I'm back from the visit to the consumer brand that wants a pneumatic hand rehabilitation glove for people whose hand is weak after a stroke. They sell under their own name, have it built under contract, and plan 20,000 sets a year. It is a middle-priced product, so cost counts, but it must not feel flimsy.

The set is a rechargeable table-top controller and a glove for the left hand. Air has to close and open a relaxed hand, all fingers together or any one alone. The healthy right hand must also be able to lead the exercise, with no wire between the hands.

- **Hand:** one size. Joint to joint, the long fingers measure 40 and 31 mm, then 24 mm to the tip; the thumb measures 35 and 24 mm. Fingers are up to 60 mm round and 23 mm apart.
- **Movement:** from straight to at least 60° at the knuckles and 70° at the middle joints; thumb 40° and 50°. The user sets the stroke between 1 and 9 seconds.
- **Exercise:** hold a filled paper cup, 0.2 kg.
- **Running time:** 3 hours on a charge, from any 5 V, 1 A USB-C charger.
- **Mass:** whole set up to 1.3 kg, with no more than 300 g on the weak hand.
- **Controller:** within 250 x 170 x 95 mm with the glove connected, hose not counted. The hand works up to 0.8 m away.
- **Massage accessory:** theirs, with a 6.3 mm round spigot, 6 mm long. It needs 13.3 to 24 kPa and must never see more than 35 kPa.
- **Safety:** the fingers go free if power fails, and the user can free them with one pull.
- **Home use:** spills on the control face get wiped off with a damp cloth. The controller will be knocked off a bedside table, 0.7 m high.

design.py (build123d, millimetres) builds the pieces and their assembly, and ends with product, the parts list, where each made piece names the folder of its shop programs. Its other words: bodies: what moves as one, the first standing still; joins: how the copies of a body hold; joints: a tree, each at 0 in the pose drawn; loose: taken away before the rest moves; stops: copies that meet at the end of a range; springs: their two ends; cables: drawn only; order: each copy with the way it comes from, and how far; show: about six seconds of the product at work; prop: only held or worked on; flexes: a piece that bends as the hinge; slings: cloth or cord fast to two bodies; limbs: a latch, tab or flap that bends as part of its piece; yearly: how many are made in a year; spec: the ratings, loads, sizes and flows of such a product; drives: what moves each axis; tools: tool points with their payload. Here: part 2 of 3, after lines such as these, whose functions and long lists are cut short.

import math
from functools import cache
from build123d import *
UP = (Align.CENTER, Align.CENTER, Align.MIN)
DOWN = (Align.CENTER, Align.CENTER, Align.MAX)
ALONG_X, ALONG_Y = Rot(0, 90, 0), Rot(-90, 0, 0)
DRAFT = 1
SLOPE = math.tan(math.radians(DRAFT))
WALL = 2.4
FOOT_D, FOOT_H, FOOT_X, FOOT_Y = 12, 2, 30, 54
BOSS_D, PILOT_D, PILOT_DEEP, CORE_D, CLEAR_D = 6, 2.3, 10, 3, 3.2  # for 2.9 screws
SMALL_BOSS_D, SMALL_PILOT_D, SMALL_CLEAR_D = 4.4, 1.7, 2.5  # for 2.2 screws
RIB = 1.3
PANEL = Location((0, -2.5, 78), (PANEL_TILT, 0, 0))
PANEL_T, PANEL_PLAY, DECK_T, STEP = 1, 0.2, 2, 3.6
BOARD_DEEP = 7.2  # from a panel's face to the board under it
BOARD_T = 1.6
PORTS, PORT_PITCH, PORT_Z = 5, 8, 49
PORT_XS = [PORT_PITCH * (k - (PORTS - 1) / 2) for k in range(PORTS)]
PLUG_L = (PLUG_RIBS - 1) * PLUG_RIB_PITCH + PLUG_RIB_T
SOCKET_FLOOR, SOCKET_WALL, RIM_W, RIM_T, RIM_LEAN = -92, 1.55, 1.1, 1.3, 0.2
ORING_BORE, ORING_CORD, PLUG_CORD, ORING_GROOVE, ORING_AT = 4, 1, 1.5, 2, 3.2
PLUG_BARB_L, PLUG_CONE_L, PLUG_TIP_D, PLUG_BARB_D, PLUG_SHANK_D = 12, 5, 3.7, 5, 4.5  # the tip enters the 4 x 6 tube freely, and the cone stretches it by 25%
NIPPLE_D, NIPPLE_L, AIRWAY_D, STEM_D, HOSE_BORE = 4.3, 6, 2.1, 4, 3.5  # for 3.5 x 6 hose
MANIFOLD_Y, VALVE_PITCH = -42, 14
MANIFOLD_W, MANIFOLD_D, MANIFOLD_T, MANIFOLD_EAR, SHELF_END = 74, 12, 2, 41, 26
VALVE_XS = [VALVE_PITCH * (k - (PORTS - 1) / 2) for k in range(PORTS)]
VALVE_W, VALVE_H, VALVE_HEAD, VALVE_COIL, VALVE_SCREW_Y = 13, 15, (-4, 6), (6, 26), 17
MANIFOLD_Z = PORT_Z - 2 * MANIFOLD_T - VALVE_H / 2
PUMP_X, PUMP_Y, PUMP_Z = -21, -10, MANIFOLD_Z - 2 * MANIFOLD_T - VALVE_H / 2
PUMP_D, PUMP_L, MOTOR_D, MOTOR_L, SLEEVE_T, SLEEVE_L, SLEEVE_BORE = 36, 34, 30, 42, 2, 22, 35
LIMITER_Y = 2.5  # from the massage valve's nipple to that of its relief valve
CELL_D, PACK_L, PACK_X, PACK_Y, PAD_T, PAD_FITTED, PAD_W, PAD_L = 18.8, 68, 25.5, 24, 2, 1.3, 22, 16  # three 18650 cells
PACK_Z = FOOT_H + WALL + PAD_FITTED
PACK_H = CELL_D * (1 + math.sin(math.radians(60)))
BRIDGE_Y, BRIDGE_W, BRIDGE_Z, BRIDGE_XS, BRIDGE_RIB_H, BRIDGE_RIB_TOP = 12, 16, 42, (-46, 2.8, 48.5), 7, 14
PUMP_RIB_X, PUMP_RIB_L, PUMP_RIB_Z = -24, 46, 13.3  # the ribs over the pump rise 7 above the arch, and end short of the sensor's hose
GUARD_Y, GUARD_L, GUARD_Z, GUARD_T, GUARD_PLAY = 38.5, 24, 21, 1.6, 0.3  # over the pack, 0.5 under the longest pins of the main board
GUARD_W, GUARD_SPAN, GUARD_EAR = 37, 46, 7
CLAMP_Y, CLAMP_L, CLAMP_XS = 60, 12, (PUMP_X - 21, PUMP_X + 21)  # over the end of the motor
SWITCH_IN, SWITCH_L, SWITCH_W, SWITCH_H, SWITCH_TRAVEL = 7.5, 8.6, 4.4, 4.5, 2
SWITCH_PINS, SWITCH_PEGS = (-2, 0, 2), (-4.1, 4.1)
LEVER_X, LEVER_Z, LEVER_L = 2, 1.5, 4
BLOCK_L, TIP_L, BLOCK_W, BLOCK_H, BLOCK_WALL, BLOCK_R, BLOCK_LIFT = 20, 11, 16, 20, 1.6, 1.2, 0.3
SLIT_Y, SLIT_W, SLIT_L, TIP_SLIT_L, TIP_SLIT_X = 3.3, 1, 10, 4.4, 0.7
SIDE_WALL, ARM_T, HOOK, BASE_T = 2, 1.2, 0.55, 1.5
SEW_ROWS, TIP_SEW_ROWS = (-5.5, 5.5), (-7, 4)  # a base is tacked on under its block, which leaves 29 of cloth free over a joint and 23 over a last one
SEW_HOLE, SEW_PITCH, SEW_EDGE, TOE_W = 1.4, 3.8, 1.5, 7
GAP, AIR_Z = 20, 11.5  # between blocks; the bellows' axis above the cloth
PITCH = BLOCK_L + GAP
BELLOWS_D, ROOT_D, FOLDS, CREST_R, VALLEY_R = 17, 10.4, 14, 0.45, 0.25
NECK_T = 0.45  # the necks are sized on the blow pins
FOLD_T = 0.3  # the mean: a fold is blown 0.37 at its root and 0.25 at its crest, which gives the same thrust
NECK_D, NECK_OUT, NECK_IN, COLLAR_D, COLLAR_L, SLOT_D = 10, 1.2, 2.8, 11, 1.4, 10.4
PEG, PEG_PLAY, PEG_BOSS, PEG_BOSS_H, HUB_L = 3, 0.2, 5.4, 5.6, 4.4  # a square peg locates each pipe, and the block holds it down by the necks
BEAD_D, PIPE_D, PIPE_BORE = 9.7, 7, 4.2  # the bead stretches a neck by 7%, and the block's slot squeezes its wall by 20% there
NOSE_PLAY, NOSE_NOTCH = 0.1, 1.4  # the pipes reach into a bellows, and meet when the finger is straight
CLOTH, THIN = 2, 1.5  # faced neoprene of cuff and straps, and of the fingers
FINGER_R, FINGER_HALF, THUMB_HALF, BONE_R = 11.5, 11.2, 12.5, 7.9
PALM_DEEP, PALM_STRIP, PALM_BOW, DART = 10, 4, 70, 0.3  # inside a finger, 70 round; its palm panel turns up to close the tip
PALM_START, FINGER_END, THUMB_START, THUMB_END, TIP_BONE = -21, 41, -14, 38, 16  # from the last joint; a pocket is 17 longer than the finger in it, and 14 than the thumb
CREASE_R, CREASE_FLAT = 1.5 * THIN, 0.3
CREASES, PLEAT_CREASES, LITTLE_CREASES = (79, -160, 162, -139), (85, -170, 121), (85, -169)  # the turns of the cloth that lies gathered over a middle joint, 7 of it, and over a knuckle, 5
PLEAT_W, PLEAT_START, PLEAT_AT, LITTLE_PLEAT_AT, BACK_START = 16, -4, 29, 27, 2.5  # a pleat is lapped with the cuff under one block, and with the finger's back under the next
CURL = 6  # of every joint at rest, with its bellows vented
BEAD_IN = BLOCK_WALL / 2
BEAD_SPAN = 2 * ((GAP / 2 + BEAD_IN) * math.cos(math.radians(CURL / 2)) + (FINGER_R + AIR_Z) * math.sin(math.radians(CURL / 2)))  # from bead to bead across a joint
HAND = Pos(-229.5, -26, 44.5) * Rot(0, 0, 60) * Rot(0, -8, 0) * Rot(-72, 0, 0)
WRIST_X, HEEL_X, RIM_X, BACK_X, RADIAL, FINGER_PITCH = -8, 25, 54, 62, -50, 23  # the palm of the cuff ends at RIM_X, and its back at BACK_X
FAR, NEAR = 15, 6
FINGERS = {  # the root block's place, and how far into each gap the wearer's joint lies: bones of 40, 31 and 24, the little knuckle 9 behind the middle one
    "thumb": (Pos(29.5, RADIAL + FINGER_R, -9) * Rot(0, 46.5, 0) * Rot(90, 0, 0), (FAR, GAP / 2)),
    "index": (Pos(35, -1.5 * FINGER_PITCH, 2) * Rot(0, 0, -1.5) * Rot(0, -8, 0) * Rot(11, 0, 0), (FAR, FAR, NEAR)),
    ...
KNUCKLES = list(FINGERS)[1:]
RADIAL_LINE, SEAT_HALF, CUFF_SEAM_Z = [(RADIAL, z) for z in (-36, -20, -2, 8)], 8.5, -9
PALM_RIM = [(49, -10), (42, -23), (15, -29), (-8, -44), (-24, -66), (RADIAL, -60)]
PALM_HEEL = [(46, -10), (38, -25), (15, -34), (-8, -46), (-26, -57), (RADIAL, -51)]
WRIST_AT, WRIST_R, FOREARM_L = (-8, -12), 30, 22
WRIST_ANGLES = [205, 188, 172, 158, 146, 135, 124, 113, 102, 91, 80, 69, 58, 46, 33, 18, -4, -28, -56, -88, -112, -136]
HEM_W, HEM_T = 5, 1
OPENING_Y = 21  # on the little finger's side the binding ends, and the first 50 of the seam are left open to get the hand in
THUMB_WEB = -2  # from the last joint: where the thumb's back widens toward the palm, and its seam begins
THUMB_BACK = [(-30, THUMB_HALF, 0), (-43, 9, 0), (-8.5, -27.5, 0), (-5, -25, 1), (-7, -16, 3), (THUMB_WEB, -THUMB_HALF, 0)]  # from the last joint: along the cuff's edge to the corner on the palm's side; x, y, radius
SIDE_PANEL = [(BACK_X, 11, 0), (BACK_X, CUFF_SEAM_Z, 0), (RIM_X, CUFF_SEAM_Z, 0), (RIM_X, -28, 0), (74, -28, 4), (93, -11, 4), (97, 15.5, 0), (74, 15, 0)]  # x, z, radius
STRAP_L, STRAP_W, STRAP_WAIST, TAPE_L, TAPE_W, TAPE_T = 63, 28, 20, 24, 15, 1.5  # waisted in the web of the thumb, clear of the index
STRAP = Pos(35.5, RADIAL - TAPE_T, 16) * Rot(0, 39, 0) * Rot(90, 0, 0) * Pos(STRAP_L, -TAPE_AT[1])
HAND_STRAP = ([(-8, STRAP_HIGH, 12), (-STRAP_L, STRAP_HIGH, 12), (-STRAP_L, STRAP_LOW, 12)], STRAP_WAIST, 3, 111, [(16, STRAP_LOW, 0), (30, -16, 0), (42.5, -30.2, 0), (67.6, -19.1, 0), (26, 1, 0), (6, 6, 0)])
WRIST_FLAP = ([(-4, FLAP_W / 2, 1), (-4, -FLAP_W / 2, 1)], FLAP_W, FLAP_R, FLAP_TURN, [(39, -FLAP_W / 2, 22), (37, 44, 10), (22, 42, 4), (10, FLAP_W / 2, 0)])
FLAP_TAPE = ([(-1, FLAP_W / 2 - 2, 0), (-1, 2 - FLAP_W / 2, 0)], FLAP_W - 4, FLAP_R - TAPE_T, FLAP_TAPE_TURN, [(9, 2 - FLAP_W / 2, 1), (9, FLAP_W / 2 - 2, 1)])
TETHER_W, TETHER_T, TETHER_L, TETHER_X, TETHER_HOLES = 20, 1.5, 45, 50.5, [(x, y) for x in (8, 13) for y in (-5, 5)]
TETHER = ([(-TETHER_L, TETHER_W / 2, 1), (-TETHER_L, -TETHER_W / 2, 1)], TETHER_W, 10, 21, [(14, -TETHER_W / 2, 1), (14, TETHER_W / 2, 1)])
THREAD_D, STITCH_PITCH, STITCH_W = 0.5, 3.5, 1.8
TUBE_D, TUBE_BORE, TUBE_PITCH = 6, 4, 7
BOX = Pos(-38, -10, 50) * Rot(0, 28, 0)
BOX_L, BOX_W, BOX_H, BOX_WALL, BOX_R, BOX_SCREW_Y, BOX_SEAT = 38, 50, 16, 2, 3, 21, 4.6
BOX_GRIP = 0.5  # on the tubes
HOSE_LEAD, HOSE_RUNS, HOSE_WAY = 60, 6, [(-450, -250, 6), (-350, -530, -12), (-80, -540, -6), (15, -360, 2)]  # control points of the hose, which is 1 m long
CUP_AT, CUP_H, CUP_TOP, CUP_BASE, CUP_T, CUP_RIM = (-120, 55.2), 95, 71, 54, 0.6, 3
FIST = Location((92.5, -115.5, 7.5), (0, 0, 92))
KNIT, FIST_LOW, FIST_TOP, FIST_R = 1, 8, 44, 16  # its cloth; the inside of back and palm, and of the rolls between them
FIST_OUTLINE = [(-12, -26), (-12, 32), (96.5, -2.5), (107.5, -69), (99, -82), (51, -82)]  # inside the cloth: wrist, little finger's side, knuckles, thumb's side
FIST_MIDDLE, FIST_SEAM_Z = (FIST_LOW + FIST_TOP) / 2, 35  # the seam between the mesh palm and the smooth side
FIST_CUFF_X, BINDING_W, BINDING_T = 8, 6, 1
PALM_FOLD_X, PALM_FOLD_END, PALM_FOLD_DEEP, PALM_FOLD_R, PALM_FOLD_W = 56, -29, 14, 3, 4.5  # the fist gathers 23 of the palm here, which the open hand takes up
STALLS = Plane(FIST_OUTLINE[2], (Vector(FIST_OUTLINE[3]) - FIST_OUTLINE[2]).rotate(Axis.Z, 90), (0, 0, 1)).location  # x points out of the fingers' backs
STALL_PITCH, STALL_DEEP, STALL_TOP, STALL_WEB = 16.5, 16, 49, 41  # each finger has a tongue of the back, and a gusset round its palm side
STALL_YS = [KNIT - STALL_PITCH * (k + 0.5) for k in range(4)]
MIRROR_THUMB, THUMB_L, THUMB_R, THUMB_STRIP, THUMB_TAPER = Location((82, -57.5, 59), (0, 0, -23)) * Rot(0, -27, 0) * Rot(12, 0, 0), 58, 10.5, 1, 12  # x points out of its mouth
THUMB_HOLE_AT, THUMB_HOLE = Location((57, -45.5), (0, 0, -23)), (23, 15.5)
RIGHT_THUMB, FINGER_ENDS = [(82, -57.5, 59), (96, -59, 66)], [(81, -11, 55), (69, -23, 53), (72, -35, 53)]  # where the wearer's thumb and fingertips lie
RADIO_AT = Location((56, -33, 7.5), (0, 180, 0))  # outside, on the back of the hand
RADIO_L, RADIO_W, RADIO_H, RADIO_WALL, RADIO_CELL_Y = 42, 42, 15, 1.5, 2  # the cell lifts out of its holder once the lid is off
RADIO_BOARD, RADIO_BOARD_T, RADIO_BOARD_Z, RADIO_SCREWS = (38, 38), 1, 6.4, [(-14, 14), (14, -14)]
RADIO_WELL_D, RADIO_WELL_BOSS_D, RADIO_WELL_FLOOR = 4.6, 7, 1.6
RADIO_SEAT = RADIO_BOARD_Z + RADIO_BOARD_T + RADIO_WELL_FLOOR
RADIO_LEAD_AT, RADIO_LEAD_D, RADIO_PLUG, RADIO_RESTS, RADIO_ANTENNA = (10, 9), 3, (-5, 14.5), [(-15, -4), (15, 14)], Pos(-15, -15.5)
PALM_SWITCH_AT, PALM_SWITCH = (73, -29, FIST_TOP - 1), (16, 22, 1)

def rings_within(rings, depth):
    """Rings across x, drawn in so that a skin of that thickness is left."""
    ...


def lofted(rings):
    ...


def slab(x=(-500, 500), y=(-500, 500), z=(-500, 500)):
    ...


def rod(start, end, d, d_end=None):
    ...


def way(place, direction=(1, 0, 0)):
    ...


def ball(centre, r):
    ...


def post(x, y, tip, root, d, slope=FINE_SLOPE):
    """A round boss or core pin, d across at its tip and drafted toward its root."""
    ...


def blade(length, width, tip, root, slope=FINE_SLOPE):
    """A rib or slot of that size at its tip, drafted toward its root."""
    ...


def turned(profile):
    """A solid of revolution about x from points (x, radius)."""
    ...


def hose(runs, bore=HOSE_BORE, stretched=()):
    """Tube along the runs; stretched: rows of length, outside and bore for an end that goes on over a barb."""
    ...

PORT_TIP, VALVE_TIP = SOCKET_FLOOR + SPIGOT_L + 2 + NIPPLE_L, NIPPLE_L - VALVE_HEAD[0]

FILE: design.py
def make_valve_coil():
    z, (start, end) = VALVE_H / 2, VALVE_COIL
    with BuildPart() as coil:
        add(slab((-VALVE_W / 2, VALVE_W / 2), VALVE_COIL, (0, VALVE_H)))
        add(slab(y=(start + 1.2, end - 1.2), z=(2, VALVE_H - 1.2)), mode=Mode.SUBTRACT)  # open steel frame
        add(rod((0, start + 1, z), (0, end - 1, z), VALVE_W - 0.6))
        add(rod((0, end, z), (0, end + 5, z), NIPPLE_D))
        add([rod((0, end, z), (0, end + 5, z), AIRWAY_D), rod((0, VALVE_SCREW_Y, 0), (0, VALVE_SCREW_Y, 4), 2.5)], mode=Mode.SUBTRACT)
    return coil.part


def make_relief_valve():
    with BuildPart() as valve:
        add(rod((0, 0, -3), (0, 0, 0), STEM_D))
        Cylinder(4.5, 12, align=UP)
        add([rod((0, 0, -3), (0, 0, 4), AIRWAY_D), rod((0, 0, 9), (0, 0, 12), 2)], mode=Mode.SUBTRACT)
    return valve.part


def make_limiter():
    """The relief valve of the massage outlet; the origin is the tip of the nipple that it is pushed on."""
    with BuildPart() as valve:
        add([rod((0, 0.5 - NIPPLE_L, 0), (0, 12, 0), 8), rod((0, LIMITER_Y, 0), (VALVE_TIP, LIMITER_Y, 0), NIPPLE_D)])
        add([rod((0, -NIPPLE_L, 0), (0, 0, 0), NIPPLE_D - 0.06), rod((0, 0, 0), (0, 5, 0), AIRWAY_D + 0.4), rod((0, LIMITER_Y, 0), (VALVE_TIP, LIMITER_Y, 0), AIRWAY_D), rod((0, 10, 0), (0, 12, 0), 2)], mode=Mode.SUBTRACT)
    return valve.part


def make_elbow():
    z = VALVE_H / 2
    with BuildPart() as elbow:
        add(rod((0, 0, -3), (0, 0, 0), STEM_D))
        Cylinder(4, z + 3, align=UP)
        add(rod((0, 0, z), (0, VALVE_HEAD[0] - NIPPLE_L, z), NIPPLE_D))
        add([rod((0, 1, z), (0, -20, z), AIRWAY_D), rod((0, 0, z), (0, 0, -4), AIRWAY_D)], mode=Mode.SUBTRACT)
    return elbow.part


def make_silencer():
    with BuildPart() as cap:
        Cylinder(4.5, 9, align=UP)
        chamfer(cap.edges().group_by(Axis.Z)[-1], 1)
        Cylinder(NIPPLE_D / 2 - 0.03, 5, align=UP, mode=Mode.SUBTRACT)
    return cap.part


def make_pump_head():
    """Along z from the face that bears the two ports."""
    with BuildPart() as head:
        Cylinder(PUMP_D / 2, PUMP_L, align=UP)
        chamfer(head.edges().filter_by(GeomType.CIRCLE), 1)
        with GridLocations(VALVE_PITCH, 0, 2, 1):
            Cylinder(NIPPLE_D / 2, NIPPLE_L, align=DOWN)
            Cylinder(AIRWAY_D / 2, 2 * NIPPLE_L, mode=Mode.SUBTRACT)
        with PolarLocations(PUMP_D / 2 - 4, 3, 90):
            Cylinder(2, 1.5, align=UP, mode=Mode.SUBTRACT)
    return head.part


def make_pump_motor():
    with BuildPart() as motor:
        Cylinder(MOTOR_D / 2, MOTOR_L, align=UP)
        fillet(motor.edges().group_by(Axis.Z)[-1], 1.5)
        with Locations((0, 0, MOTOR_L)):
            Cylinder(5, 2.5, align=UP)
            with GridLocations(20, 0, 2, 1):
                Box(0.6, 2.8, 3, align=UP)
    return motor.part


def make_pump_sleeve():
    with BuildPart() as sleeve:
        Cylinder(PUMP_D / 2 + SLEEVE_T, SLEEVE_L, align=UP)
        Cylinder(SLEEVE_BORE / 2, SLEEVE_L, align=UP, mode=Mode.SUBTRACT)
    return sleeve.part


def pack_section(grow=0.0):
    with BuildSketch() as section:
        Polygon((-CELL_D / 2, CELL_D / 2), (CELL_D / 2, CELL_D / 2), (0, PACK_H - CELL_D / 2), align=None)
        offset(amount=CELL_D / 2 + grow)
    return section.sketch


def make_battery():
    with BuildPart() as pack:
        extrude(Plane.XZ * pack_section(), PACK_L / 2, both=True)
    return pack.part


def guard_room(grow=0.0, length=2 * GUARD_L):
    """The pack and its play, in the guard's coordinates."""
    with BuildPart() as room:
        extrude(Plane.XZ * Pos(0, PACK_Z - GUARD_Z) * pack_section(GUARD_PLAY + grow), length / 2, both=True)
    return room.part


def make_guard():
    """A saddle between the pack and the main board: it insulates the cells from the pins, and takes half of the pack's weight in a fall on the lid."""
    with BuildPart() as guard:
        add(guard_room(GUARD_T) & slab(z=(0, 50)))
        add(blade(GUARD_W, GUARD_L - 0.1, WALL, 0, SLOPE))
        with BuildSketch():
            RectangleRounded(GUARD_SPAN + 2 * GUARD_EAR, GUARD_L, 1)
        extrude(amount=PACK_H, taper=DRAFT, mode=Mode.INTERSECT)
        with BuildSketch():
            SlotCenterToCenter(GUARD_SPAN, GUARD_EAR)
        extrude(amount=WALL)
        add(guard_room(), mode=Mode.SUBTRACT)
        with Locations(*[(side * GUARD_SPAN / 2, 0, WALL) for side in (-1, 1)]):
            Hole(CLEAR_D / 2, WALL)
    return guard.part


def make_motor_clamp():
    """Keeps the motor off the main board in a fall on the lid; z = 0 is the motor's axis."""
    span = CLAMP_XS[1] - CLAMP_XS[0]
    room = lambda grow: rod((0, -CLAMP_L, 0), (0, CLAMP_L, 0), MOTOR_D + 2 * (GUARD_PLAY + grow))
    with BuildPart() as clamp:
        add(slab(z=(0, WALL)))
        add(room(GUARD_T) & slab(z=(0, 20)))
        with BuildSketch():
            RectangleRounded(span + GUARD_EAR, CLAMP_L, 1)
        extrude(amount=20, taper=DRAFT, mode=Mode.INTERSECT)
        add(room(0), mode=Mode.SUBTRACT)
        with Locations(*[(side * span / 2, 0, WALL) for side in (-1, 1)]):
            Hole(CLEAR_D / 2, WALL)
    return clamp.part


def make_pad():
    with BuildPart() as pad:
        with BuildSketch():
            RectangleRounded(PAD_W, PAD_L, 1)
        extrude(amount=PAD_T)
    return pad.part


def bridge_arch(grow):
    return rod((PUMP_X, -BRIDGE_W, PUMP_Z - BRIDGE_Z), (PUMP_X, BRIDGE_W, PUMP_Z - BRIDGE_Z), PUMP_D + 2 * (SLEEVE_T - 0.1 + grow))


def make_bridge():
    """Holds pump and battery down."""
    start, end = BRIDGE_XS[0] - 4.5, BRIDGE_XS[-1] + 4.5
    with BuildPart() as bridge:
        add(slab((start, end), z=(0, WALL)))
        add(bridge_arch(WALL) & slab(z=(0, 20)))
        over_pack = ((WALL, PACK_X, BRIDGE_XS[2] - BRIDGE_XS[1] + 6, RIB + 0.2), (WALL + BRIDGE_RIB_H, PACK_X, BRIDGE_RIB_TOP, RIB))
        over_pump = ((WALL, PUMP_RIB_X, PUMP_RIB_L, RIB + 0.4), (PUMP_RIB_Z, PUMP_X, BRIDGE_RIB_TOP, RIB + 0.15))
        for y in (-5.5, 5.5):  # with these ribs both spans take 200 g at 30 MPa
            for rib in (over_pack, over_pump):
                for z, x, length, width in rib:
                    with BuildSketch(Plane.XY.offset(z)):
                        with Locations((x, y)):
                            Rectangle(length, width)
                loft()
        with BuildSketch():
            with Locations(((start + end) / 2, 0)):
                RectangleRounded(end - start, BRIDGE_W, 3)
        extrude(amount=14, taper=DRAFT, mode=Mode.INTERSECT)
        add(bridge_arch(0), mode=Mode.SUBTRACT)
        with Locations(*[(x, 0, WALL) for x in BRIDGE_XS]):
            Hole(CLEAR_D / 2, WALL)
    return bridge.part


# Finger chains


def block_slots(tip):
    """The U-slots that take the bellows' necks."""
    length, top, r = TIP_L if tip else BLOCK_L, AIR_Z - BLOCK_LIFT, SLOT_D / 2
    with BuildPart() as slots:
        with BuildSketch(Plane.YZ.offset(-length)):
            with Locations((0, top)):
                Circle(r)
            Polygon((-r - 0.15, -1), (r + 0.15, -1), (r, top), (-r, top), align=None)
        extrude(amount=length * (1 if tip else 2))
        if tip:  # room for the base's toe and its stitches
            add(slab((0, length), (-TOE_W / 2 - 0.2, TOE_W / 2 + 0.2), (-1, BASE_T + THREAD_D - BLOCK_LIFT)))
    return slots.part


def block_room(tip):
    length, high = TIP_L if tip else BLOCK_L, BLOCK_H - BLOCK_LIFT - BLOCK_WALL
    return blade(length - 2 * BLOCK_WALL - 0.4, BLOCK_W - 2 * SIDE_WALL - 0.4, high, -1)


HOOK_TIP = BLOCK_W / 2 - SIDE_WALL - 0.2 + HOOK


def make_block(tip=False):
    length, slit, x = (TIP_L, TIP_SLIT_L, TIP_SLIT_X) if tip else (BLOCK_L, SLIT_L, 0)
    high = BLOCK_H - BLOCK_LIFT
    with BuildPart() as block:
        add(blade(length - 0.4, BLOCK_W - 0.4, high, 0))
        fillet([e for e in block.edges() if e.center().Z > 1], BLOCK_R * 0.75)
        add([block_room(tip), block_slots(tip)], mode=Mode.SUBTRACT)
        add([slab((x - slit / 2, x + slit / 2), sorted((side * SLIT_Y, side * (HOOK_TIP + 0.1))), (high - BLOCK_WALL, high)) for side in (-1, 1)], mode=Mode.SUBTRACT)
    return block.part


def make_base(tip=False):
    """Tacked to the cloth through four holes, like a button."""
    length, slit, x = (TIP_L, TIP_SLIT_L, TIP_SLIT_X) if tip else (BLOCK_L, SLIT_L, 0)
    near, ledge = SLIT_Y + SLIT_W, BLOCK_H - BLOCK_WALL + 0.05
    far, end = near + ARM_T, length / 2 - BLOCK_WALL
    with BuildPart() as arm:
        with BuildSketch(Plane.YZ.offset(x - slit / 2)):
            Polygon((near - 0.25, 0), (far - 0.2, 0), (far, ledge), (HOOK_TIP, ledge), (HOOK_TIP, ledge + 0.6), (HOOK_TIP - 0.8, BLOCK_H), (near, BLOCK_H), align=None)
        extrude(amount=slit)
        add(Pos(x, 0) * blade(slit - 0.7, 20, BLOCK_H, 0), mode=Mode.INTERSECT)
    rows = TIP_SEW_ROWS if tip else SEW_ROWS
    start = min(rows[0] - SEW_EDGE, -length / 2)
    with BuildPart() as base:
        with BuildSketch():
            Rectangle(2 * end - 0.3, 2 * far - 0.4)
            with Locations((start, 0)):
                RectangleRounded((0 if tip else length / 2) - start, NECK_D - 0.2, 0.4, align=(Align.MIN, Align.CENTER))
            Rectangle(length, TOE_W)
            with Locations(*[(row, side * SEW_PITCH / 2) for row in rows for side in (-1, 1)]):
                Circle(SEW_HOLE / 2, mode=Mode.SUBTRACT)
        extrude(amount=BASE_T)
        for side in (-1,) if tip else (-1, 1):
            add(Pos(side * (length / 2 - BEAD_IN - 0.1), 0) * blade(BLOCK_WALL - 0.25, NECK_D - 0.6, AIR_Z - 2.4, 0))
        add(rod((-length, 0, AIR_Z), (length, 0, AIR_Z), SLOT_D), mode=Mode.SUBTRACT)
        add([arm.part, arm.part.mirror(Plane.XZ)])
        add(blade(PEG_BOSS, PEG_BOSS, PEG_BOSS_H, 0))
        add(blade(PEG + PEG_PLAY, PEG + PEG_PLAY, BASE_T, PEG_BOSS_H), mode=Mode.SUBTRACT)
    return base.part


def under_hooks():
    """The open room beside the base's arms, below their hooks."""
    far, ledge = SLIT_Y + SLIT_W + ARM_T, BLOCK_H - BLOCK_WALL + 0.05
    with BuildPart() as room:
        with BuildSketch(Plane.YZ):
            Polygon((far - 0.2, 0), (far + 4, 0), (far + 3, ledge), (far, ledge), align=None)
        extrude(amount=BLOCK_L, both=True)
    return [room.part, room.part.mirror(Plane.XZ)]


def make_tip_block():
    return make_block(True)


def make_tip_base():
    return make_base(True)


def bellows_body(fold_t=0.0, neck_t=0.0, overrun=0.0):
    """The solid within a bellows, so far under its outside; its beads lie at 0 and BEAD_SPAN."""
    pitch = (BEAD_SPAN - 2 * NECK_OUT) / FOLDS
    top, foot, crest, root = CREST_R - fold_t, VALLEY_R + fold_t, BELLOWS_D / 2 - CREST_R, ROOT_D / 2 + VALLEY_R
    shoulder, collar, neck = COLLAR_L - NECK_IN, COLLAR_D / 2 - neck_t, NECK_D / 2 - neck_t
    with BuildPart() as body:
        with BuildSketch():
            with BuildLine():
                Polyline((BEAD_SPAN / 2, ROOT_D / 2 - fold_t), (BEAD_SPAN / 2, 0), (-NECK_IN - overrun, 0), (-NECK_IN - overrun, collar), (shoulder - COLLAR_L / 2, collar), (shoulder, neck), (NECK_OUT + foot, neck), (NECK_OUT + foot, root))
                for k in range(FOLDS // 2):
                    x = NECK_OUT + (k + 0.5) * pitch
                    Line((x - pitch / 2 + foot, root), (x - top, crest))
                    CenterArc((x, crest), top, 0, 180)
                    Line((x + top, crest), (x + pitch / 2 - foot, root))
                    CenterArc((x + pitch / 2, root), foot, 180, 180 if k < FOLDS // 2 - 1 else 90)
            make_face()
            mirror(about=Plane.YZ.offset(BEAD_SPAN / 2))
        revolve(axis=Axis.X)
    return body.part


def make_bellows():
    with BuildPart() as bellows:
        add(bellows_body())
        add(bellows_body(FOLD_T, NECK_T), mode=Mode.SUBTRACT)
    return bellows.part


BEAD_X = BLOCK_L / 2 - BEAD_IN


def nose(length, side):
    """From the middle of a block of that length to the middle of the next gap, with the ball bead over which a neck is stretched."""
    x, tip = side * (length / 2 - BEAD_IN), side * ((length + GAP) / 2 - NOSE_PLAY)
    with BuildPart() as pipe:
        add(rod((-side * HUB_L / 2, 0, 0), (tip, 0, 0), PIPE_D))
        chamfer(pipe.edges().filter_by(GeomType.CIRCLE).sort_by(Axis.X)[-(side > 0)], 0.4)
        add(ball((x, 0, 0), BEAD_D / 2).rotate(Axis((x, 0, 0), (0, 1, 0)), 90))
        with Locations((tip, 0, 0)):  # lets the air past when two pipes meet
            Box(NOSE_NOTCH, 2 * PIPE_D, NOSE_NOTCH, mode=Mode.SUBTRACT)
    return pipe.part


def nose_bore(length, side):
    return rod((0, 0, 0), (side * (length + GAP) / 2, 0, 0), PIPE_BORE - 0.2, PIPE_BORE + 0.2)


def peg():
    """The foot of a pipe, which stands in the base."""
    shoulder = PEG_BOSS_H - AIR_Z
    with BuildPart() as foot:
        with BuildSketch(Plane.XY.offset(shoulder)):
            Rectangle(PEG, PEG)
        extrude(amount=-3.7)
        chamfer(foot.edges().group_by(Axis.Z)[0], 0.3)
        add(rod((0, 0, -2), (0, 0, shoulder), HUB_L - 0.1))
    return foot.part


def make_link_pipe():
    with BuildPart() as pipe:
        add([nose(BLOCK_L, -1), nose(BLOCK_L, 1), peg()])
        add([nose_bore(BLOCK_L, side) for side in (-1, 1)], mode=Mode.SUBTRACT)
    return pipe.part


def make_inlet_barb():
    r = TUBE_BORE / 2
    with BuildPart() as barb:
        add([nose(BLOCK_L, 1), peg()])
        add(turned([(0, 0), (0, r + 0.05), (-6, r + 0.05), (-6, r + 0.4), (-9.5, r), (-9.5, 0)]))
        add([rod((0, 0, 0), (-10, 0, 0), AIRWAY_D - 0.1, AIRWAY_D + 0.1), nose_bore(BLOCK_L, 1)], mode=Mode.SUBTRACT)
    return barb.part


def make_end_plug():
    with BuildPart() as plug:
        add([nose(TIP_L, -1), peg()])
        add(nose_bore(TIP_L, -1), mode=Mode.SUBTRACT)
    return plug.part


# Cloth: each panel is cut flat, and drawn as it lies on the hand. A finger is one back panel and, from beyond the web, one palm panel,
# with one seam round their edges. The bases are tacked to the open backs. Silicone dots are printed on the palms of fingers, thumb and cuff,
# and on the hand strap where it crosses the palm, but not where the wrist flap's hooks land; they are not drawn


def hinge_x(finger, k):
    """From the near end of block k to the joint after it."""
    return BLOCK_L + FINGERS[finger][1][k]


def links(finger):
    """The place of each block's near end, and of each joint, turned with the link after it."""
    blocks, joints = [FINGERS[finger][0]], []
    for k in range(len(FINGERS[finger][1])):
        joints.append(blocks[-1] * Pos(hinge_x(finger, k), 0) * Rot(0, CURL, 0))
        blocks.append(joints[-1] * Pos(PITCH - hinge_x(finger, k), 0))
    return blocks, joints


MIDDLE_BONE, THUMB_BONE = [PITCH + FINGERS[finger][1][-1] - FINGERS[finger][1][-2] for finger in ("middle", "thumb")]


def cloth(outside, last, trim):
    with BuildPart() as piece:
        add(outside)
        add(trim, mode=Mode.INTERSECT)
        add(last, mode=Mode.SUBTRACT)
    return piece.part


def beyond(point, normal):
    """All that lies on that side of a plane."""
    return Plane(point, z_dir=normal).location * slab(z=(0, 500))


def trimmed(faces, *bounds, less=()):
    """What is left of the faces within all the bounds, and outside the rest."""
    for tool, keep in [(bound, Face.intersect) for bound in bounds] + [(tool, Face.cut) for tool in less]:
        faces = [part for face in faces for left in [keep(face, tool)] if left for part in left.faces()]
    return faces


def drape(line, ahead):
    """Faces that follow a line, and run on both ways along ahead."""
    return [Face.extrude(edge.translate(ahead * -150), ahead * 300) for edge in line.edges()]


def panel(faces, thickness):
    """Cloth on the outside of the faces."""
    with BuildPart() as piece:
        add([Solid.extrude(face, face.normal_at() * thickness) if face.geom_type == GeomType.PLANE else Solid.thicken(face, thickness) for face in faces])
    return piece.part


def gusset(corners, strip, radius, wall=0.0, folded=()):
    """The faces along each side of a clockwise outline: an upright strip, and a flap that rolls inward above and below it.
    The flaps meet in darts at the corners. Where the strip is folded round a corner, its fold goes with the side before."""
    points = [Vector(p) for p in corners]
    ways = [(b - a).normalized() for a, b in zip(points, points[1:])]
    setbacks = [THIN * math.tan(math.radians(ways[k].get_angle(ways[k - 1]) / 2)) if k in folded else 0 for k in range(len(points))]
    with BuildLine() as section:
        Line((0, -strip / 2), (0, strip / 2))
        for side in (-1, 1):
            flap = JernArc((0, side * strip / 2), (0, side), radius, side * 90)
            if wall:
                Line(flap @ 1, flap @ 1 - (wall, 0))
    sides = []
    for k, ahead in enumerate(ways):
        start, end = points[k] + ahead * setbacks[k], points[k + 1] - ahead * setbacks[k + 1]
        out, mitres = Vector(0, 0, 1).cross(ahead), [(points[k], (ahead + ways[max(k - 1, 0)]).normalized()), (points[k + 1], -(ahead + ways[min(k + 1, len(ways) - 1)]).normalized())]
        faces = trimmed(drape(Plane(start, out, -ahead) * section.line, ahead), beyond(start, ahead), beyond(end, -ahead), *[beyond(p + n * DART / 2, n) for p, n in mitres])
        if k + 1 in folded:
            fold = Edge.make_tangent_arc(end, ahead, points[k + 1] + ways[k + 1] * setbacks[k + 1])
            faces.append(Face.extrude(fold.translate((0, 0, -strip / 2)), (0, 0, strip)))
        inside = (start + end) / 2 - out * (radius + wall)
        sides.append([face if face.normal_at().dot(face.position_at(0.5, 0.5) - inside) > 0 else -face for face in faces])
    return sides


def creased(start, lead, turns, end, width):
    """Cloth that leaves one link's back at start, is gathered in those turns, and lies down on the next link's back, up to end."""
    flat = lambda vector: Vector(vector.X, vector.Z)
    point, heading, goal, ahead = flat(start.position), flat(way(start)), flat(end.position), flat(way(end))
    with BuildPart() as strip:
        with BuildSketch(Plane.XZ):
            with BuildLine():
                for k, turn in enumerate(turns):
                    run = Line(point, point + heading * (CREASE_FLAT if k else lead))
                    roll = JernArc(run @ 1, heading, CREASE_R, turn)
                    point, heading = roll @ 1, roll % 1
                up = ahead.rotate(Axis.Z, 90)
                rising = math.copysign(1, heading.dot(up))
                run = Line(point, point + heading * ((goal - point).dot(up) - rising * CREASE_R * (1 - heading.dot(ahead))) / heading.dot(up))
                roll = JernArc(run @ 1, heading, CREASE_R, -rising * heading.get_angle(ahead))
                Line(roll @ 1, goal)
            trace(line_width=THIN)
        extrude(amount=width / 2, both=True)
    return strip.part


def last_joint(finger):
    """Backs and palms are drawn from here: x runs along the link before it."""
    return links(finger)[0][-2] * Pos(hinge_x(finger, -1), 0)


def on_back(finger, k, x, under=0.0):
    """The middle of the cloth, so far from the near end of block k."""
    return links(finger)[0][k] * Pos(x, 0, FINGER_R - THIN / 2 - under)


def back_panel(lead, half, end):
    """The sizes of a back that bends over the last joint, for band."""
    return lead, 2 * half, FINGER_R - THIN, CURL, [(end, side * half, half - PALM_STRIP / 2) for side in (-1, 1)], THIN


def plain_back(start):
    return back_panel([(start, FINGER_HALF, 0), (start, -FINGER_HALF, 0)], FINGER_HALF, FINGER_END)


LITTLE_BACK_PANEL, THUMB_BACK_PANEL = plain_back(-BLOCK_L - NEAR), back_panel(THUMB_BACK, THUMB_HALF, THUMB_END)
ON_BONE = Pos(0, 0, FINGER_R - THIN)


def make_finger_back():
    """In one length from the second block to the tip."""
    start, end = [last_joint("middle").inverse() * place for place in (on_back("middle", 1, BACK_START, THIN), on_back("middle", 2, BLOCK_L))]
    with BuildPart() as back:
        add(creased(start, BLOCK_L + 1 - BACK_START, CREASES, end, 2 * FINGER_HALF))
        add(ON_BONE * band(*plain_back(-NEAR - 1)))
    return back.part


def make_little_back():
    return band(*LITTLE_BACK_PANEL)


def make_thumb_back():
    return band(*THUMB_BACK_PANEL)


def pleat(finger, at, turns, under):
    """Joins a finger's back to the cuff, and opens as the knuckle bends. It is drawn from the finger's root block."""
    start, end = [FINGERS[finger][0].inverse() * place for place in (on_back(finger, 0, PLEAT_START, CLOTH), on_back(finger, 1, BLOCK_L, under))]
    return creased(start, at - PLEAT_START, turns, end, PLEAT_W)


def make_pleat():
    return pleat("middle", PLEAT_AT, PLEAT_CREASES, 0)


def make_little_pleat():
    return pleat("little", LITTLE_PLEAT_AT, LITTLE_CREASES, THIN)


def palm_panel(half, start, end):
    """A trough under the last bones, turned up at the tip; a dart on each side closes it."""
    deep = FINGER_R - THIN + PALM_DEEP - end * math.sin(math.radians(CURL))
    heel = Vector(end - THIN - deep / math.tan(math.radians(PALM_BOW)), PALM_DEEP)
    trough, tip = gusset([(start, PALM_DEEP), heel, heel + Vector(2 * deep, 0).rotate(Axis.Z, -PALM_BOW)], PALM_STRIP, half - THIN - PALM_STRIP / 2, deep, [1])
    under_back = [Rot(0, turn, 0) * slab(z=(-50, FINGER_R - THIN)) for turn in (0, CURL)]
    return panel(trimmed([ALONG_Y * face for face in trough + tip], *under_back), THIN)


def make_finger_palm():
    return palm_panel(FINGER_HALF, PALM_START, FINGER_END)


def make_thumb_palm():
    return palm_panel(THUMB_HALF, THUMB_START, THUMB_END)


def overlock(edge, stitch):
    """Thread that zigzags along an edge; a stitch runs through points so far in from it, and so far up. Its loops are left out"""
    count = len(stitch) * round(edge.length / STITCH_PITCH)
    ways = [edge % (k / count) for k in range(count + 1)]
    points = [edge @ (k / count) + ahead.cross(Vector(0, 0, 1)).normalized() * inward + (0, 0, up) for k, ahead in enumerate(ways) for inward, up in [stitch[k % len(stitch)]]]
    with BuildPart() as thread:
        add([Plane(a, b - a, (b - a).cross(ahead)) * slab((-THREAD_D / 4, (b - a).length + THREAD_D / 4), *[(-THREAD_D / 2, THREAD_D / 2)] * 2) for a, b, ahead in zip(points, points[1:], ways)])
    return thread.part


def seam(half, start, end):
    """Joins a back to its palm, over their edges."""
    with BuildLine() as rim:
        FilletPolyline((0, half), (end, half), (end, -half), (0, -half), radius=half - PALM_STRIP / 2)
    tip = round_bend(FINGER_R - THIN, CURL) * rim.wire()
    edge = Wire([Edge.make_line((start + THREAD_D, half), tip @ 0), *tip.edges(), Edge.make_line(tip @ 1, (start + THREAD_D, -half))])
    return overlock(edge, [(0, -THIN), (0, THIN), (STITCH_W, THIN), (0, THIN)])


def make_finger_seam():
    return seam(FINGER_HALF, PALM_START, FINGER_END)


def make_thumb_seam():
    return seam(THUMB_HALF, THUMB_WEB, THUMB_END)


def smoothed(x, corners):
    """Points on the curve that touches the middle of each side of a polygon."""
    points = []
    for k, corner in enumerate(corners):
        a, b, c = [Vector(x, *p) for p in (corners[k - 1], corner, corners[(k + 1) % len(corners)])]
        points += [(a + b) / 2 * (1 - t) ** 2 + b * 2 * t * (1 - t) + (b + c) / 2 * t**2 for t in (0, 1 / 3, 2 / 3)]
    return points


def back_line(x):
    """Across the back of the hand, which is flat under each root block."""
    seats = [((FINGERS[finger][0] * Pos(0, y, FINGER_R)).position, way(FINGERS[finger][0])) for finger in KNUCKLES for y in (-SEAT_HALF, 0, SEAT_HALF)]
    return [tuple(p + ahead * (x - p.X) / ahead.X)[1:] for p, ahead in seats]


@cache
def cuff_rings():
    wrist = [(WRIST_AT[0] + WRIST_R * math.cos(math.radians(a)), WRIST_AT[1] + WRIST_R * math.sin(math.radians(a))) for a in WRIST_ANGLES]
    mix = lambda one, other, f: [(a + (c - a) * f, b + (d - b) * f) for (a, b), (c, d) in zip(one, other)]
    rings = []
    for x in range(WRIST_X - 7, RIM_X + 30, 5):
        f = min(max((x - WRIST_X + 2) / (HEEL_X + 5 - WRIST_X + 2), 0), 1)
        hand = RADIAL_LINE + back_line(x) + mix(PALM_HEEL, PALM_RIM, min((x - HEEL_X) / (RIM_X - HEEL_X), 1.2))
        rings.append(smoothed(x, mix(wrist, hand, f * f * (3 - 2 * f))))
    return rings


def cuff_last(inset=CLOTH):
    return lofted(rings_within(cuff_rings(), inset))


def make_cuff_back():
    """Loop-faced all over, like the palm."""
    return cloth(cuff_last(0), cuff_last(), slab((WRIST_X, BACK_X), z=(CUFF_SEAM_Z, 100)))


def make_cuff_palm():
    return cloth(cuff_last(0), cuff_last(), slab((WRIST_X, RIM_X), z=(-100, CUFF_SEAM_Z)))


def make_hem():
    return cloth(cuff_last(-HEM_T), cuff_last(0), slab((WRIST_X, WRIST_X + HEM_W), (-100, OPENING_Y)))


def pattern(corners):
    """A flat piece from its corners: x, y and radius."""
    with BuildSketch() as outline:
        Polygon(*[corner[:2] for corner in corners], align=None)
        for x, y, radius in corners:
            if radius:
                fillet(outline.vertices().sort_by_distance((x, y, 0))[0], radius)
    return outline.sketch


def make_side_panel():
    with BuildPart() as panel:
        extrude(pattern(SIDE_PANEL), CLOTH, dir=(0, 0, 1))
    return panel.part


def make_side_stitch():
    """Binds the edge of the opening beside the index."""
    with BuildLine() as edge:
        FilletPolyline(*[corner[:2] for corner in SIDE_PANEL[6:3:-1]], radius=SIDE_PANEL[5][2])
    return overlock(edge.wire().trim(0.03, 0.95), [(0, CLOTH), (STITCH_W, CLOTH)])


def round_bend(radius, angle):
    return Pos(0, 0, -radius) * Rot(0, angle, 0) * Pos(0, 0, radius)

def band(lead, width, radius, angle, tail, thickness=CLOTH):
    """A strip that lies on z = 0 up to the origin, bends down, and runs on straight."""
    with BuildPart() as strip:
        extrude(pattern([(0, width / 2, 0), *lead, (0, -width / 2, 0)]), thickness, dir=(0, 0, 1))
        with BuildSketch(Plane.YZ):
            Rectangle(width, thickness, align=(Align.CENTER, Align.MIN))
        revolve(axis=Axis((0, 0, -radius), (0, 1, 0)), revolution_arc=angle)
        extrude(round_bend(radius, angle) * pattern([(0, -width / 2, 0), *tail, (0, width / 2, 0)]), thickness, dir=way(round_bend(radius, angle), (0, 0, 1)))
    return strip.part


def make_strap():
    """Sewn to the cuff's palm, it runs through the web of the thumb and hooks onto the cuff's back."""
    return band(*HAND_STRAP)


def make_flap():
    """Sewn on at one side of the cuff's opening, it hooks onto the other side and draws the wrist tight."""
    return band(*WRIST_FLAP)


def make_flap_tape():
    return band(*FLAP_TAPE, TAPE_T)


def make_tether():
    """Webbing from the wrist box to the cuff takes a pull on the hose."""
    return band(*TETHER, TETHER_T)


def make_box_stitch():
    with BuildPart() as thread:
        with BuildSketch():
            RectangleRounded(TAPE_L - 1, TAPE_W - 1, 0.8)
            RectangleRounded(TAPE_L - 1 - 2 * THREAD_D, TAPE_W - 1 - 2 * THREAD_D, 0.3, mode=Mode.SUBTRACT)
        extrude(amount=THREAD_D)
    return thread.part


def make_tape():
    with BuildPart() as tape:
        with BuildSketch():
            RectangleRounded(TAPE_L, TAPE_W, 1)
        extrude(amount=TAPE_T)
    return tape.part


# Wrist box and hose


def box_room(wall):
    with BuildPart() as room:
        with BuildSketch(Plane.XY.offset(-1)):
            RectangleRounded(BOX_L - 2 * wall, BOX_W - 2 * wall, BOX_R - wall / 2)
        extrude(amount=BOX_H / 2 - wall + 1, taper=DRAFT)
    return room.part


BOX_YS = [TUBE_PITCH * (k - (PORTS - 1) / 2) for k in range(PORTS)]


def box_notches():
    return [rod((-BOX_L, y, 0), (BOX_L, y, 0), TUBE_D - BOX_GRIP) for y in BOX_YS]


def box_half(lid):
    """z = 0 is the joint, through the axes of the tubes."""
    with BuildPart() as half:
        with BuildSketch():
            RectangleRounded(BOX_L, BOX_W, BOX_R)
        extrude(amount=BOX_H / 2, taper=DRAFT)
        fillet(half.edges().group_by(Axis.Z)[-1], 1.5)
        add(box_room(BOX_WALL), mode=Mode.SUBTRACT)
        for y in (-BOX_SCREW_Y, BOX_SCREW_Y):
            if lid:
                add(post(0, y, 0, BOX_H / 2 - 1, 5.6))
                add(post(0, y, BOX_H / 2 - 1.6, -1, SMALL_PILOT_D - 0.1), mode=Mode.SUBTRACT)
            else:
                add(post(0, y, 0, BOX_H / 2 - 1, 5.6) + post(0, y, 3.2, BOX_H / 2 - 1, 7))
                add([rod((0, y, -1), (0, y, 6), SMALL_CLEAR_D), post(0, y, BOX_SEAT, BOX_H, 4.6)], mode=Mode.SUBTRACT)
        add(box_notches(), mode=Mode.SUBTRACT)
        if not lid:
            add([rod((x, y, 1), (x, y, BOX_H), SEW_HOLE) for x, y in TETHER_HOLES], mode=Mode.SUBTRACT)
    return half.part


def make_box_lid():
    return box_half(True)


def make_box_base():
    return box_half(False)


def make_tube(k):
    """From the inlet barb of finger k through the wrist box to the plug."""
    root = HAND * list(FINGERS.values())[k][0] * Pos(BLOCK_L / 2, 0, FINGER_R + AIR_Z)
    box, mouth = HAND * BOX * Pos(0, BOX_YS[k]), Vector(PORT_XS[k], SOCKET_FLOOR - PLUG_L, PORT_Z)
    at = lambda place, x: (place * Pos(x, 0)).position
    behind, end = at(root, -BLOCK_L / 2 - 2), mouth - Vector(0, PLUG_BARB_L + 4, 0)
    start = at(HAND * BOX, -BOX_L / 2 - 2)
    centre = Edge.make_bezier(start, start - way(box) * HOSE_LEAD, *HOSE_WAY, (0, end.Y - HOSE_LEAD, PORT_Z), (0, end.Y, PORT_Z))
    stand = math.asin(way(box, (0, 1, 0)).Z)  # the five tubes leave the box on edge, and turn flat
    points = []
    for u in [i / 60 for i in range(1, 60)]:
        side, twist = Vector(0, 0, 1).cross(centre % u).normalized(), stand * (1 + math.cos(math.pi * min(u / 0.45, 1))) / 2
        pitch = TUBE_D + 0.25 + (TUBE_PITCH - TUBE_D) * 0.75 * math.exp(-((u / 0.05) ** 2)) + (PORT_PITCH - TUBE_D - 0.25) * math.exp(-(((1 - u) / 0.035) ** 2))
        points.append(centre @ u + ((centre % u).cross(side) * math.sin(twist) - side * math.cos(twist)) * pitch * (k - 2))
    runs = [
        Edge.make_line(at(root, -HUB_L / 2), behind),
        Edge.make_spline([behind, at(box, BOX_L / 2 + 1)], [way(root) * -1, way(box) * -1], scale=False),
        Edge.make_line(at(box, BOX_L / 2 + 1), at(box, -BOX_L / 2 - 2)),
    ]
    free = Edge.make_spline([at(box, -BOX_L / 2 - 2), *points, end], [way(box) * -1, Vector(0, 1, 0)], scale=False)
    runs += [free.trim(i / HOSE_RUNS, (i + 1) / HOSE_RUNS) for i in range(HOSE_RUNS)]
    return hose(runs, TUBE_BORE, [(5, TUBE_D + 0.4, TUBE_BORE + 0.05), (PLUG_CONE_L + 4, PLUG_BARB_D + 2.2, PLUG_BARB_D - 0.2), (PLUG_BARB_L + 4, PLUG_SHANK_D + 2.2, PLUG_SHANK_D - 0.05)])


# Mirror glove


@cache
def fist_last(grow=0.0):
    """The room within the glove's back, side and palm."""
    with BuildPart() as last:
        with BuildSketch(Plane.XY.offset(FIST_LOW - grow)):
            Polygon(*FIST_OUTLINE[::-1], align=None)
            offset(amount=grow, kind=Kind.INTERSECTION)
        extrude(amount=FIST_TOP - FIST_LOW + 2 * grow)
        fillet([edge for edge in last.edges() - last.edges().filter_by(Axis.Z) if edge.center().X > 0], FIST_R + grow)
    return last.part


def fist_flat(z):
    """The flat of the back or the palm, inside the cloth."""
    return fist_last().faces().filter_by(Plane.XY).sort_by_distance((60, -30, z))[0]


def fist_sides(folded=()):
    """The faces along the little finger's side, the knuckles and the three lengths of the thumb's side."""
    sides = gusset([*FIST_OUTLINE[1:], FIST_OUTLINE[0]], FIST_TOP - FIST_LOW - 2 * FIST_R, FIST_R, folded=folded)
    return [trimmed([Pos(0, 0, FIST_MIDDLE) * face for face in side], slab((FIST_CUFF_X, 200))) for side in sides]


def thumb_last():
    """The room within the glove's thumb, which widens toward its root."""
    mouth = THUMB_R + THUMB_STRIP / 2
    root = mouth + THUMB_L * math.tan(math.radians(THUMB_TAPER))
    with BuildPart() as last:
        with BuildSketch():
            Polygon((0, -mouth), (0, mouth), (-THUMB_L, root), (-THUMB_L, -root), align=None)
        extrude(amount=mouth, both=True)
        fillet([edge for edge in last.edges() if edge.length > THUMB_L], THUMB_R)
    return MIRROR_THUMB * last.part


def stall_room(grow=0.0):
    """The room within a finger's gusset; the origin is the middle of its tongue."""
    with BuildPart() as room:
        with BuildSketch(Plane.XY.offset(FIST_MIDDLE)):
            SlotOverall(2 * (STALL_DEEP + grow), STALL_PITCH - 2 * (KNIT - grow) - DART)
        extrude(amount=STALL_TOP - FIST_MIDDLE)
    return room.part


def stall_rooms():
    """What the four gussets take out of palm and side."""
    webs = STALLS * slab((STALL_PITCH / 3 - STALL_DEEP, 20), (STALL_YS[-1], STALL_YS[0]), (FIST_MIDDLE, STALL_TOP))
    return [webs, *[STALLS * Pos(0, y) * stall_room(KNIT) for y in STALL_YS]]


def make_mirror_palm():
    """Mesh, with a hole for the thumb; it wraps the little finger's side, where a dart closes its fold."""
    little, _, _, index, wrist = fist_sides()
    half, low = PALM_FOLD_W / 2, FIST_TOP - PALM_FOLD_DEEP
    with BuildLine(Plane.XZ) as fold:
        brink = JernArc((PALM_FOLD_X + half + PALM_FOLD_R, FIST_TOP), (-1, 0), PALM_FOLD_R, 90)
        fall = Line(brink @ 1, (PALM_FOLD_X + half, low + half))
        floor = JernArc(fall @ 1, (0, -1), half, -180)
        rise = Line(floor @ 1, floor @ 1 + (0, PALM_FOLD_DEEP - half - PALM_FOLD_R))
        JernArc(rise @ 1, (0, 1), PALM_FOLD_R, 90)
    gathered = slab((PALM_FOLD_X - half - PALM_FOLD_R, PALM_FOLD_X + half + PALM_FOLD_R))
    inward = (Vector(FIST_OUTLINE[2]) - FIST_OUTLINE[1]).normalized().rotate(Axis.Z, -90)
    faces = trimmed(drape(fold.line, Vector(0, 1, 0)), slab(y=(PALM_FOLD_END, 50)), beyond(inward * (FIST_R + 1.3) + FIST_OUTLINE[1], inward))
    faces = [face if face.normal_at().dot(Vector(PALM_FOLD_X, face.center().Y, FIST_TOP + 5) - face.position_at(0.5, 0.5)) > 0 else -face for face in faces]
    faces += trimmed([fist_flat(FIST_TOP)], slab((FIST_CUFF_X, 200)), less=[gathered])
    faces += trimmed(little, less=[slab((PALM_FOLD_X - DART, PALM_FOLD_X + DART))])
    faces += trimmed(index + wrist, slab(z=(FIST_SEAM_Z, 100)))
    with BuildPart() as hole:
        with BuildSketch(Plane.XY.offset(FIST_SEAM_Z)):
            with Locations(THUMB_HOLE_AT):
                Ellipse(*THUMB_HOLE)
        extrude(amount=FIST_R)
        add(slab((PALM_FOLD_X - 9, PALM_FOLD_X + half + PALM_FOLD_R), (-100, THUMB_HOLE_AT.position.Y), (FIST_TOP - 0.1, 100)))  # it opens into the dart on the thumb's side
    return panel(trimmed(faces, less=[hole.part, *stall_rooms()]), KNIT)


def make_mirror_back():
    """Smooth knit; it runs on over the knuckles in four tongues."""
    knuckles = trimmed(fist_sides()[1], slab(z=(0, FIST_LOW + FIST_R)))
    with BuildSketch(Plane.YZ) as tongues:
        with Locations(*[(y, FIST_LOW + FIST_R) for y in STALL_YS]):
            Rectangle(STALL_PITCH - KNIT, STALL_TOP - FIST_LOW - FIST_R, align=(Align.CENTER, Align.MIN))
        with Locations((sum(STALL_YS) / 4, FIST_LOW + FIST_R)):
            Rectangle(4 * STALL_PITCH - KNIT, STALL_WEB - FIST_LOW - FIST_R - 8, align=(Align.CENTER, Align.MIN))
    return panel([*trimmed([fist_flat(FIST_LOW)], slab((FIST_CUFF_X, 200)), less=[RADIO_AT * lead_hole()]), *knuckles, *(STALLS * tongues.sketch).faces()], KNIT)


def make_mirror_side():
    """Smooth knit, from the wrist to the index; darts shape it to the hand."""
    _, _, knuckle, index, wrist = fist_sides([3, 4])
    return panel(trimmed(knuckle, less=stall_rooms()) + trimmed(index + wrist, slab(z=(0, FIST_SEAM_Z))), KNIT)


def make_stall():
    """Its foot slopes down toward the back, as the web between two fingers does."""
    wall = stall_room().faces().filter_by(Plane.XY, reverse=True)
    return panel(trimmed(wall, slab((-50, 0)), beyond((0, 0, FIST_MIDDLE + 1), (STALL_WEB - FIST_MIDDLE, 0, STALL_DEEP))), KNIT)


def mirror_thumb(mesh):
    """The thumb has two panels, which meet in a seam along its top and another along its underside."""
    inward = lambda face: (MIRROR_THUMB.inverse() * face).normal_at()
    faces = [face for face in thumb_last().faces() if abs(inward(face).X) < 0.9 and (inward(face).Y > 0.1 or inward(face).Z < -0.99) == mesh]
    return panel(trimmed(faces, less=[fist_last(KNIT)]), KNIT)


def make_thumb_mesh():
    return mirror_thumb(True)


def make_thumb_knit():
    return mirror_thumb(False)


def make_binding():
    return cloth(fist_last(KNIT + BINDING_T), fist_last(KNIT), slab((FIST_CUFF_X - 1, FIST_CUFF_X - 1 + BINDING_W)))


def radio_room(wall):
    return blade(RADIO_L - 2 * wall - 0.4, RADIO_W - 2 * wall - 0.4, wall, RADIO_H + 1, SLOPE)


def lead_hole():
    """The palm switch's leads pass through the cloth and the floor of the case, and are sealed in with glue."""
    return rod((*RADIO_LEAD_AT, -5), (*RADIO_LEAD_AT, RADIO_WALL + 1), RADIO_LEAD_D)


def make_radio_case():
    top = RADIO_H - RADIO_WALL
    with BuildPart() as case:
        add(blade(RADIO_L - 0.35, RADIO_W - 0.35, 0, top, SLOPE))
        fillet([e for e in case.edges() if e.center().Z < top - 1], 1.2)
        add(radio_room(RADIO_WALL), mode=Mode.SUBTRACT)
        add([post(x, y, RADIO_BOARD_Z, 1, SMALL_BOSS_D) for x, y in RADIO_SCREWS])
        add([Pos(at) * blade(2.6, RIB, RADIO_BOARD_Z, 1) for at in RADIO_RESTS])
        add([post(x, y, RADIO_WALL, RADIO_BOARD_Z + 1, SMALL_PILOT_D - 0.1) for x, y in RADIO_SCREWS], mode=Mode.SUBTRACT)
        add(lead_hole(), mode=Mode.SUBTRACT)
        add([rod((x, y, -1), (x, y, 2), SEW_HOLE) for x in (-8, -4, 2, 6) for y in (-10, 10)], mode=Mode.SUBTRACT)
    return case.part


def make_radio_lid():
    """Two screws hold it and the board, so that the coin cell comes out only with a tool."""
    seat = RADIO_SEAT - RADIO_H + RADIO_WALL
    with BuildPart() as lid:
        with BuildSketch():
            RectangleRounded(RADIO_L, RADIO_W, 1.2)
        extrude(amount=RADIO_WALL)
        with BuildSketch():
            Rectangle(RADIO_L - 2 * RADIO_WALL - 0.4, RADIO_W - 2 * RADIO_WALL - 0.4)
            Rectangle(RADIO_L - 2 * RADIO_WALL - 2.6, RADIO_W - 2 * RADIO_WALL - 2.6, mode=Mode.SUBTRACT)
        extrude(amount=-1.2)
        for x, y in RADIO_SCREWS:
            add(post(x, y, seat - RADIO_WELL_FLOOR, 0, RADIO_WELL_BOSS_D))
            add([post(x, y, seat, RADIO_WALL + 1, RADIO_WELL_D), rod((x, y, seat - 2), (x, y, 0), SMALL_CLEAR_D)], mode=Mode.SUBTRACT)
    return lid.part


def make_palm_switch():
    with BuildPart() as switch:
        with BuildSketch():
            RectangleRounded(*PALM_SWITCH[:2], 3)
        extrude(amount=PALM_SWITCH[2])
    return switch.part


# What the gloves work on: the wearer's hands, and the cup


def make_phalanx(length=PITCH, last=False):
    with BuildPart() as bone:
        with BuildSketch():
            SlotCenterToCenter(length, 2 * BONE_R)
            split(bisect_by=Plane.XZ)
        revolve(axis=Axis.X)
        if not last:
            add([ball((length / 2, 0, 0), BONE_R + 0.1), slab((length / 2 - 3, 100))], mode=Mode.SUBTRACT)
    with BuildPart() as placed:
        add(Pos(length / 2, 0) * bone.part)
    return placed.part


def make_left_hand():
    _, _, radius, angle, _ = HAND_STRAP
    with BuildPart() as web:  # between thumb and index, under the strap
        add(STRAP * slab((-40, radius), (-7, 5), (-36, -TAPE_T - CLOTH - 0.3)))
        add(STRAP * round_bend(radius, angle) * slab(z=(-500, -0.3)), mode=Mode.INTERSECT)
    with BuildPart() as hand:
        add(cuff_last(CLOTH + 0.15) & slab((WRIST_X - 5, RIM_X - 0.3)))
        extrude(hand.faces().sort_by(Axis.X)[0], FOREARM_L - 5)
        add(web.part)
        for finger, (root, _) in FINGERS.items():
            add(root * rod((12, 0, 0), (hinge_x(finger, 0) - 3, 0, 0), 2 * BONE_R))
            add(ball(links(finger)[1][0].position, BONE_R + 0.1), mode=Mode.SUBTRACT)
        add([FINGERS[finger][0] * slab((PLEAT_START - 0.5, PITCH), (-PLEAT_W / 2 - 0.5, PLEAT_W / 2 + 0.5), (FINGER_R - CLOTH - THIN, 20)) for finger in KNUCKLES], mode=Mode.SUBTRACT)
        add(links("thumb")[1][0] * slab((-3, 60), (-BONE_R - 0.6, BONE_R + 0.6), (-30, 20)), mode=Mode.SUBTRACT)  # the thumb is a piece of its own
    return hand.part


def make_right_hand():
    finger_r, play = STALL_PITCH / 2 - 2 * KNIT, 1.6
    at = lambda x, y, z: (STALLS * Pos(x, y, z)).position
    limbs = [([(MIRROR_THUMB * Pos(-42, 0)).position, *RIGHT_THUMB], 8.6)]
    for y, end in zip(STALL_YS, [*FINGER_ENDS, None]):
        limbs.append(([at(-STALL_DEEP - 8, y - 3 * (y > -10), FIST_MIDDLE - 4), at(-STALL_DEEP / 2, y, FIST_MIDDLE - 2), at(-STALL_DEEP / 2, y, STALL_TOP + (finger_r if end else 0)), *([end] if end else [])], finger_r))
    with BuildPart() as hand:
        add(fist_last(-play) & STALLS * slab((-200, -STALL_DEEP - 2)) & slab((2, 200)))
        extrude(hand.faces().sort_by(Axis.X)[0], 18, dir=Vector(-1, 0.4, 0).normalized())
        add(slab((PALM_FOLD_X - PALM_FOLD_W / 2 - play, PALM_FOLD_X + PALM_FOLD_W / 2 + play), (PALM_FOLD_END - 1, 50), (FIST_TOP - PALM_FOLD_DEEP - 0.5, 100)), mode=Mode.SUBTRACT)
        for points, r in limbs:
            add([rod(a, b, 2 * r) for a, b in zip(points, points[1:])] + [ball(p, r + 0.15) for p in points[1:]])
    return hand.part


def make_cup():
    with BuildPart() as cup:
        with BuildSketch(Plane.XZ):
            Polygon((0, 5), (CUP_BASE / 2 - 0.2, 5), (CUP_BASE / 2 - CUP_T, 0), (CUP_BASE / 2, 0), (CUP_TOP / 2, CUP_H - CUP_RIM / 2), (CUP_TOP / 2 - CUP_T, CUP_H - CUP_RIM / 2), (CUP_BASE / 2 - 0.1, 5 + CUP_T), (0, 5 + CUP_T), align=None)
            with Locations((CUP_TOP / 2 + 0.8, CUP_H - CUP_RIM / 2)):
                Circle(CUP_RIM / 2)
        revolve(axis=Axis.Z)
    return cup.part


# Standard parts


def make_screw(d, length, head_d, head_h):
    with BuildPart() as screw:
        Cylinder(head_d / 2, head_h, align=UP)
        fillet(screw.edges().group_by(Axis.Z)[-1], head_h * 0.45)
        Cylinder(d / 2, length, align=DOWN)
        if d != 2.5:  # tapping screws are pointed
            chamfer(screw.edges().group_by(Axis.Z)[0], d * 0.38)
        with Locations((0, 0, head_h)):
            Box(d, d / 4, head_h, mode=Mode.SUBTRACT)
            Box(d / 4, d, head_h, mode=Mode.SUBTRACT)
    return screw.part


def make_oring(cord):
    with BuildPart() as ring:
        Torus((ORING_BORE + cord) / 2, cord / 2)
    return ring.part


def make_foot():
    with BuildPart() as foot:
        Cone(FOOT_D / 2 - 0.95, FOOT_D / 2, FOOT_H, align=DOWN)
    return foot.part


def make_switch():
    with BuildPart() as body:
        Box(SWITCH_L, SWITCH_H, SWITCH_W, align=UP)
        with Locations((0, -SWITCH_H / 2, SWITCH_W / 2)):
            Box(LEVER_X + SWITCH_TRAVEL + 0.2, 2, LEVER_Z + 0.2, mode=Mode.SUBTRACT)
        with Locations(*[(x, 0) for x in SWITCH_PINS]):
            Box(0.6, 0.4, 3.2, align=DOWN)
        with Locations(*[(x, 0) for x in SWITCH_PEGS]):
            Box(0.3, 1.1, 3, align=DOWN)
    return body.part


def make_switch_lever():
    with BuildPart() as lever:
        add(slab((-SWITCH_TRAVEL / 2 - LEVER_X / 2, LEVER_X / 2 - SWITCH_TRAVEL / 2), (-SWITCH_H / 2 - LEVER_L, 0.95 - SWITCH_H / 2), ((SWITCH_W - LEVER_Z) / 2, (SWITCH_W + LEVER_Z) / 2)))
    return lever.part


# Where the copies stand
LINKS = [(finger, k) for finger, (_, bends) in FINGERS.items() for k in range(len(bends) + 1)]
TIPS = [(finger, k) for finger, k in LINKS if k == len(FINGERS[finger][1])]
BLOCKS = [link for link in LINKS if link not in TIPS]  # each has a joint after it
ROOTS, MIDDLES = [[(finger, k) for finger, k in BLOCKS if bool(k) == middle] for middle in (False, True)]
KNUCKLE_LINKS, MIDDLE_LINKS = [[(finger, k) for finger, k in MIDDLES if finger != "thumb" and k == number] for number in (1, 2)]
MANIFOLD_HALVES = [Pos(0, MANIFOLD_Y, MANIFOLD_Z) * Rot(turn, 0, 0) for turn in (0, 180)]
SEATS = [half * Pos(x, 0, 2 * MANIFOLD_T) for half in MANIFOLD_HALVES for x in VALVE_XS]
VALVE_SEATS = [0, 1, 2, 3, 4, 5, 6, 8]  # five fingers, suction, pressure, massage
SOCKET = Pos(0, SOCKET_FLOOR, PORT_Z)
PUMP = Pos(PUMP_X, PUMP_Y, PUMP_Z) * ALONG_Y
CRESCENT = PANEL * Pos(0, 0, -STEP)
UNDER_BOARD = Pos(0, 0, -BOARD_DEEP - BOARD_T)
SIDE = HAND * Pos(0, RADIAL + CLOTH) * Rot(90, 0, 0)
RADIO = FIST * RADIO_AT
OVER = Rot(180, 0, 0)
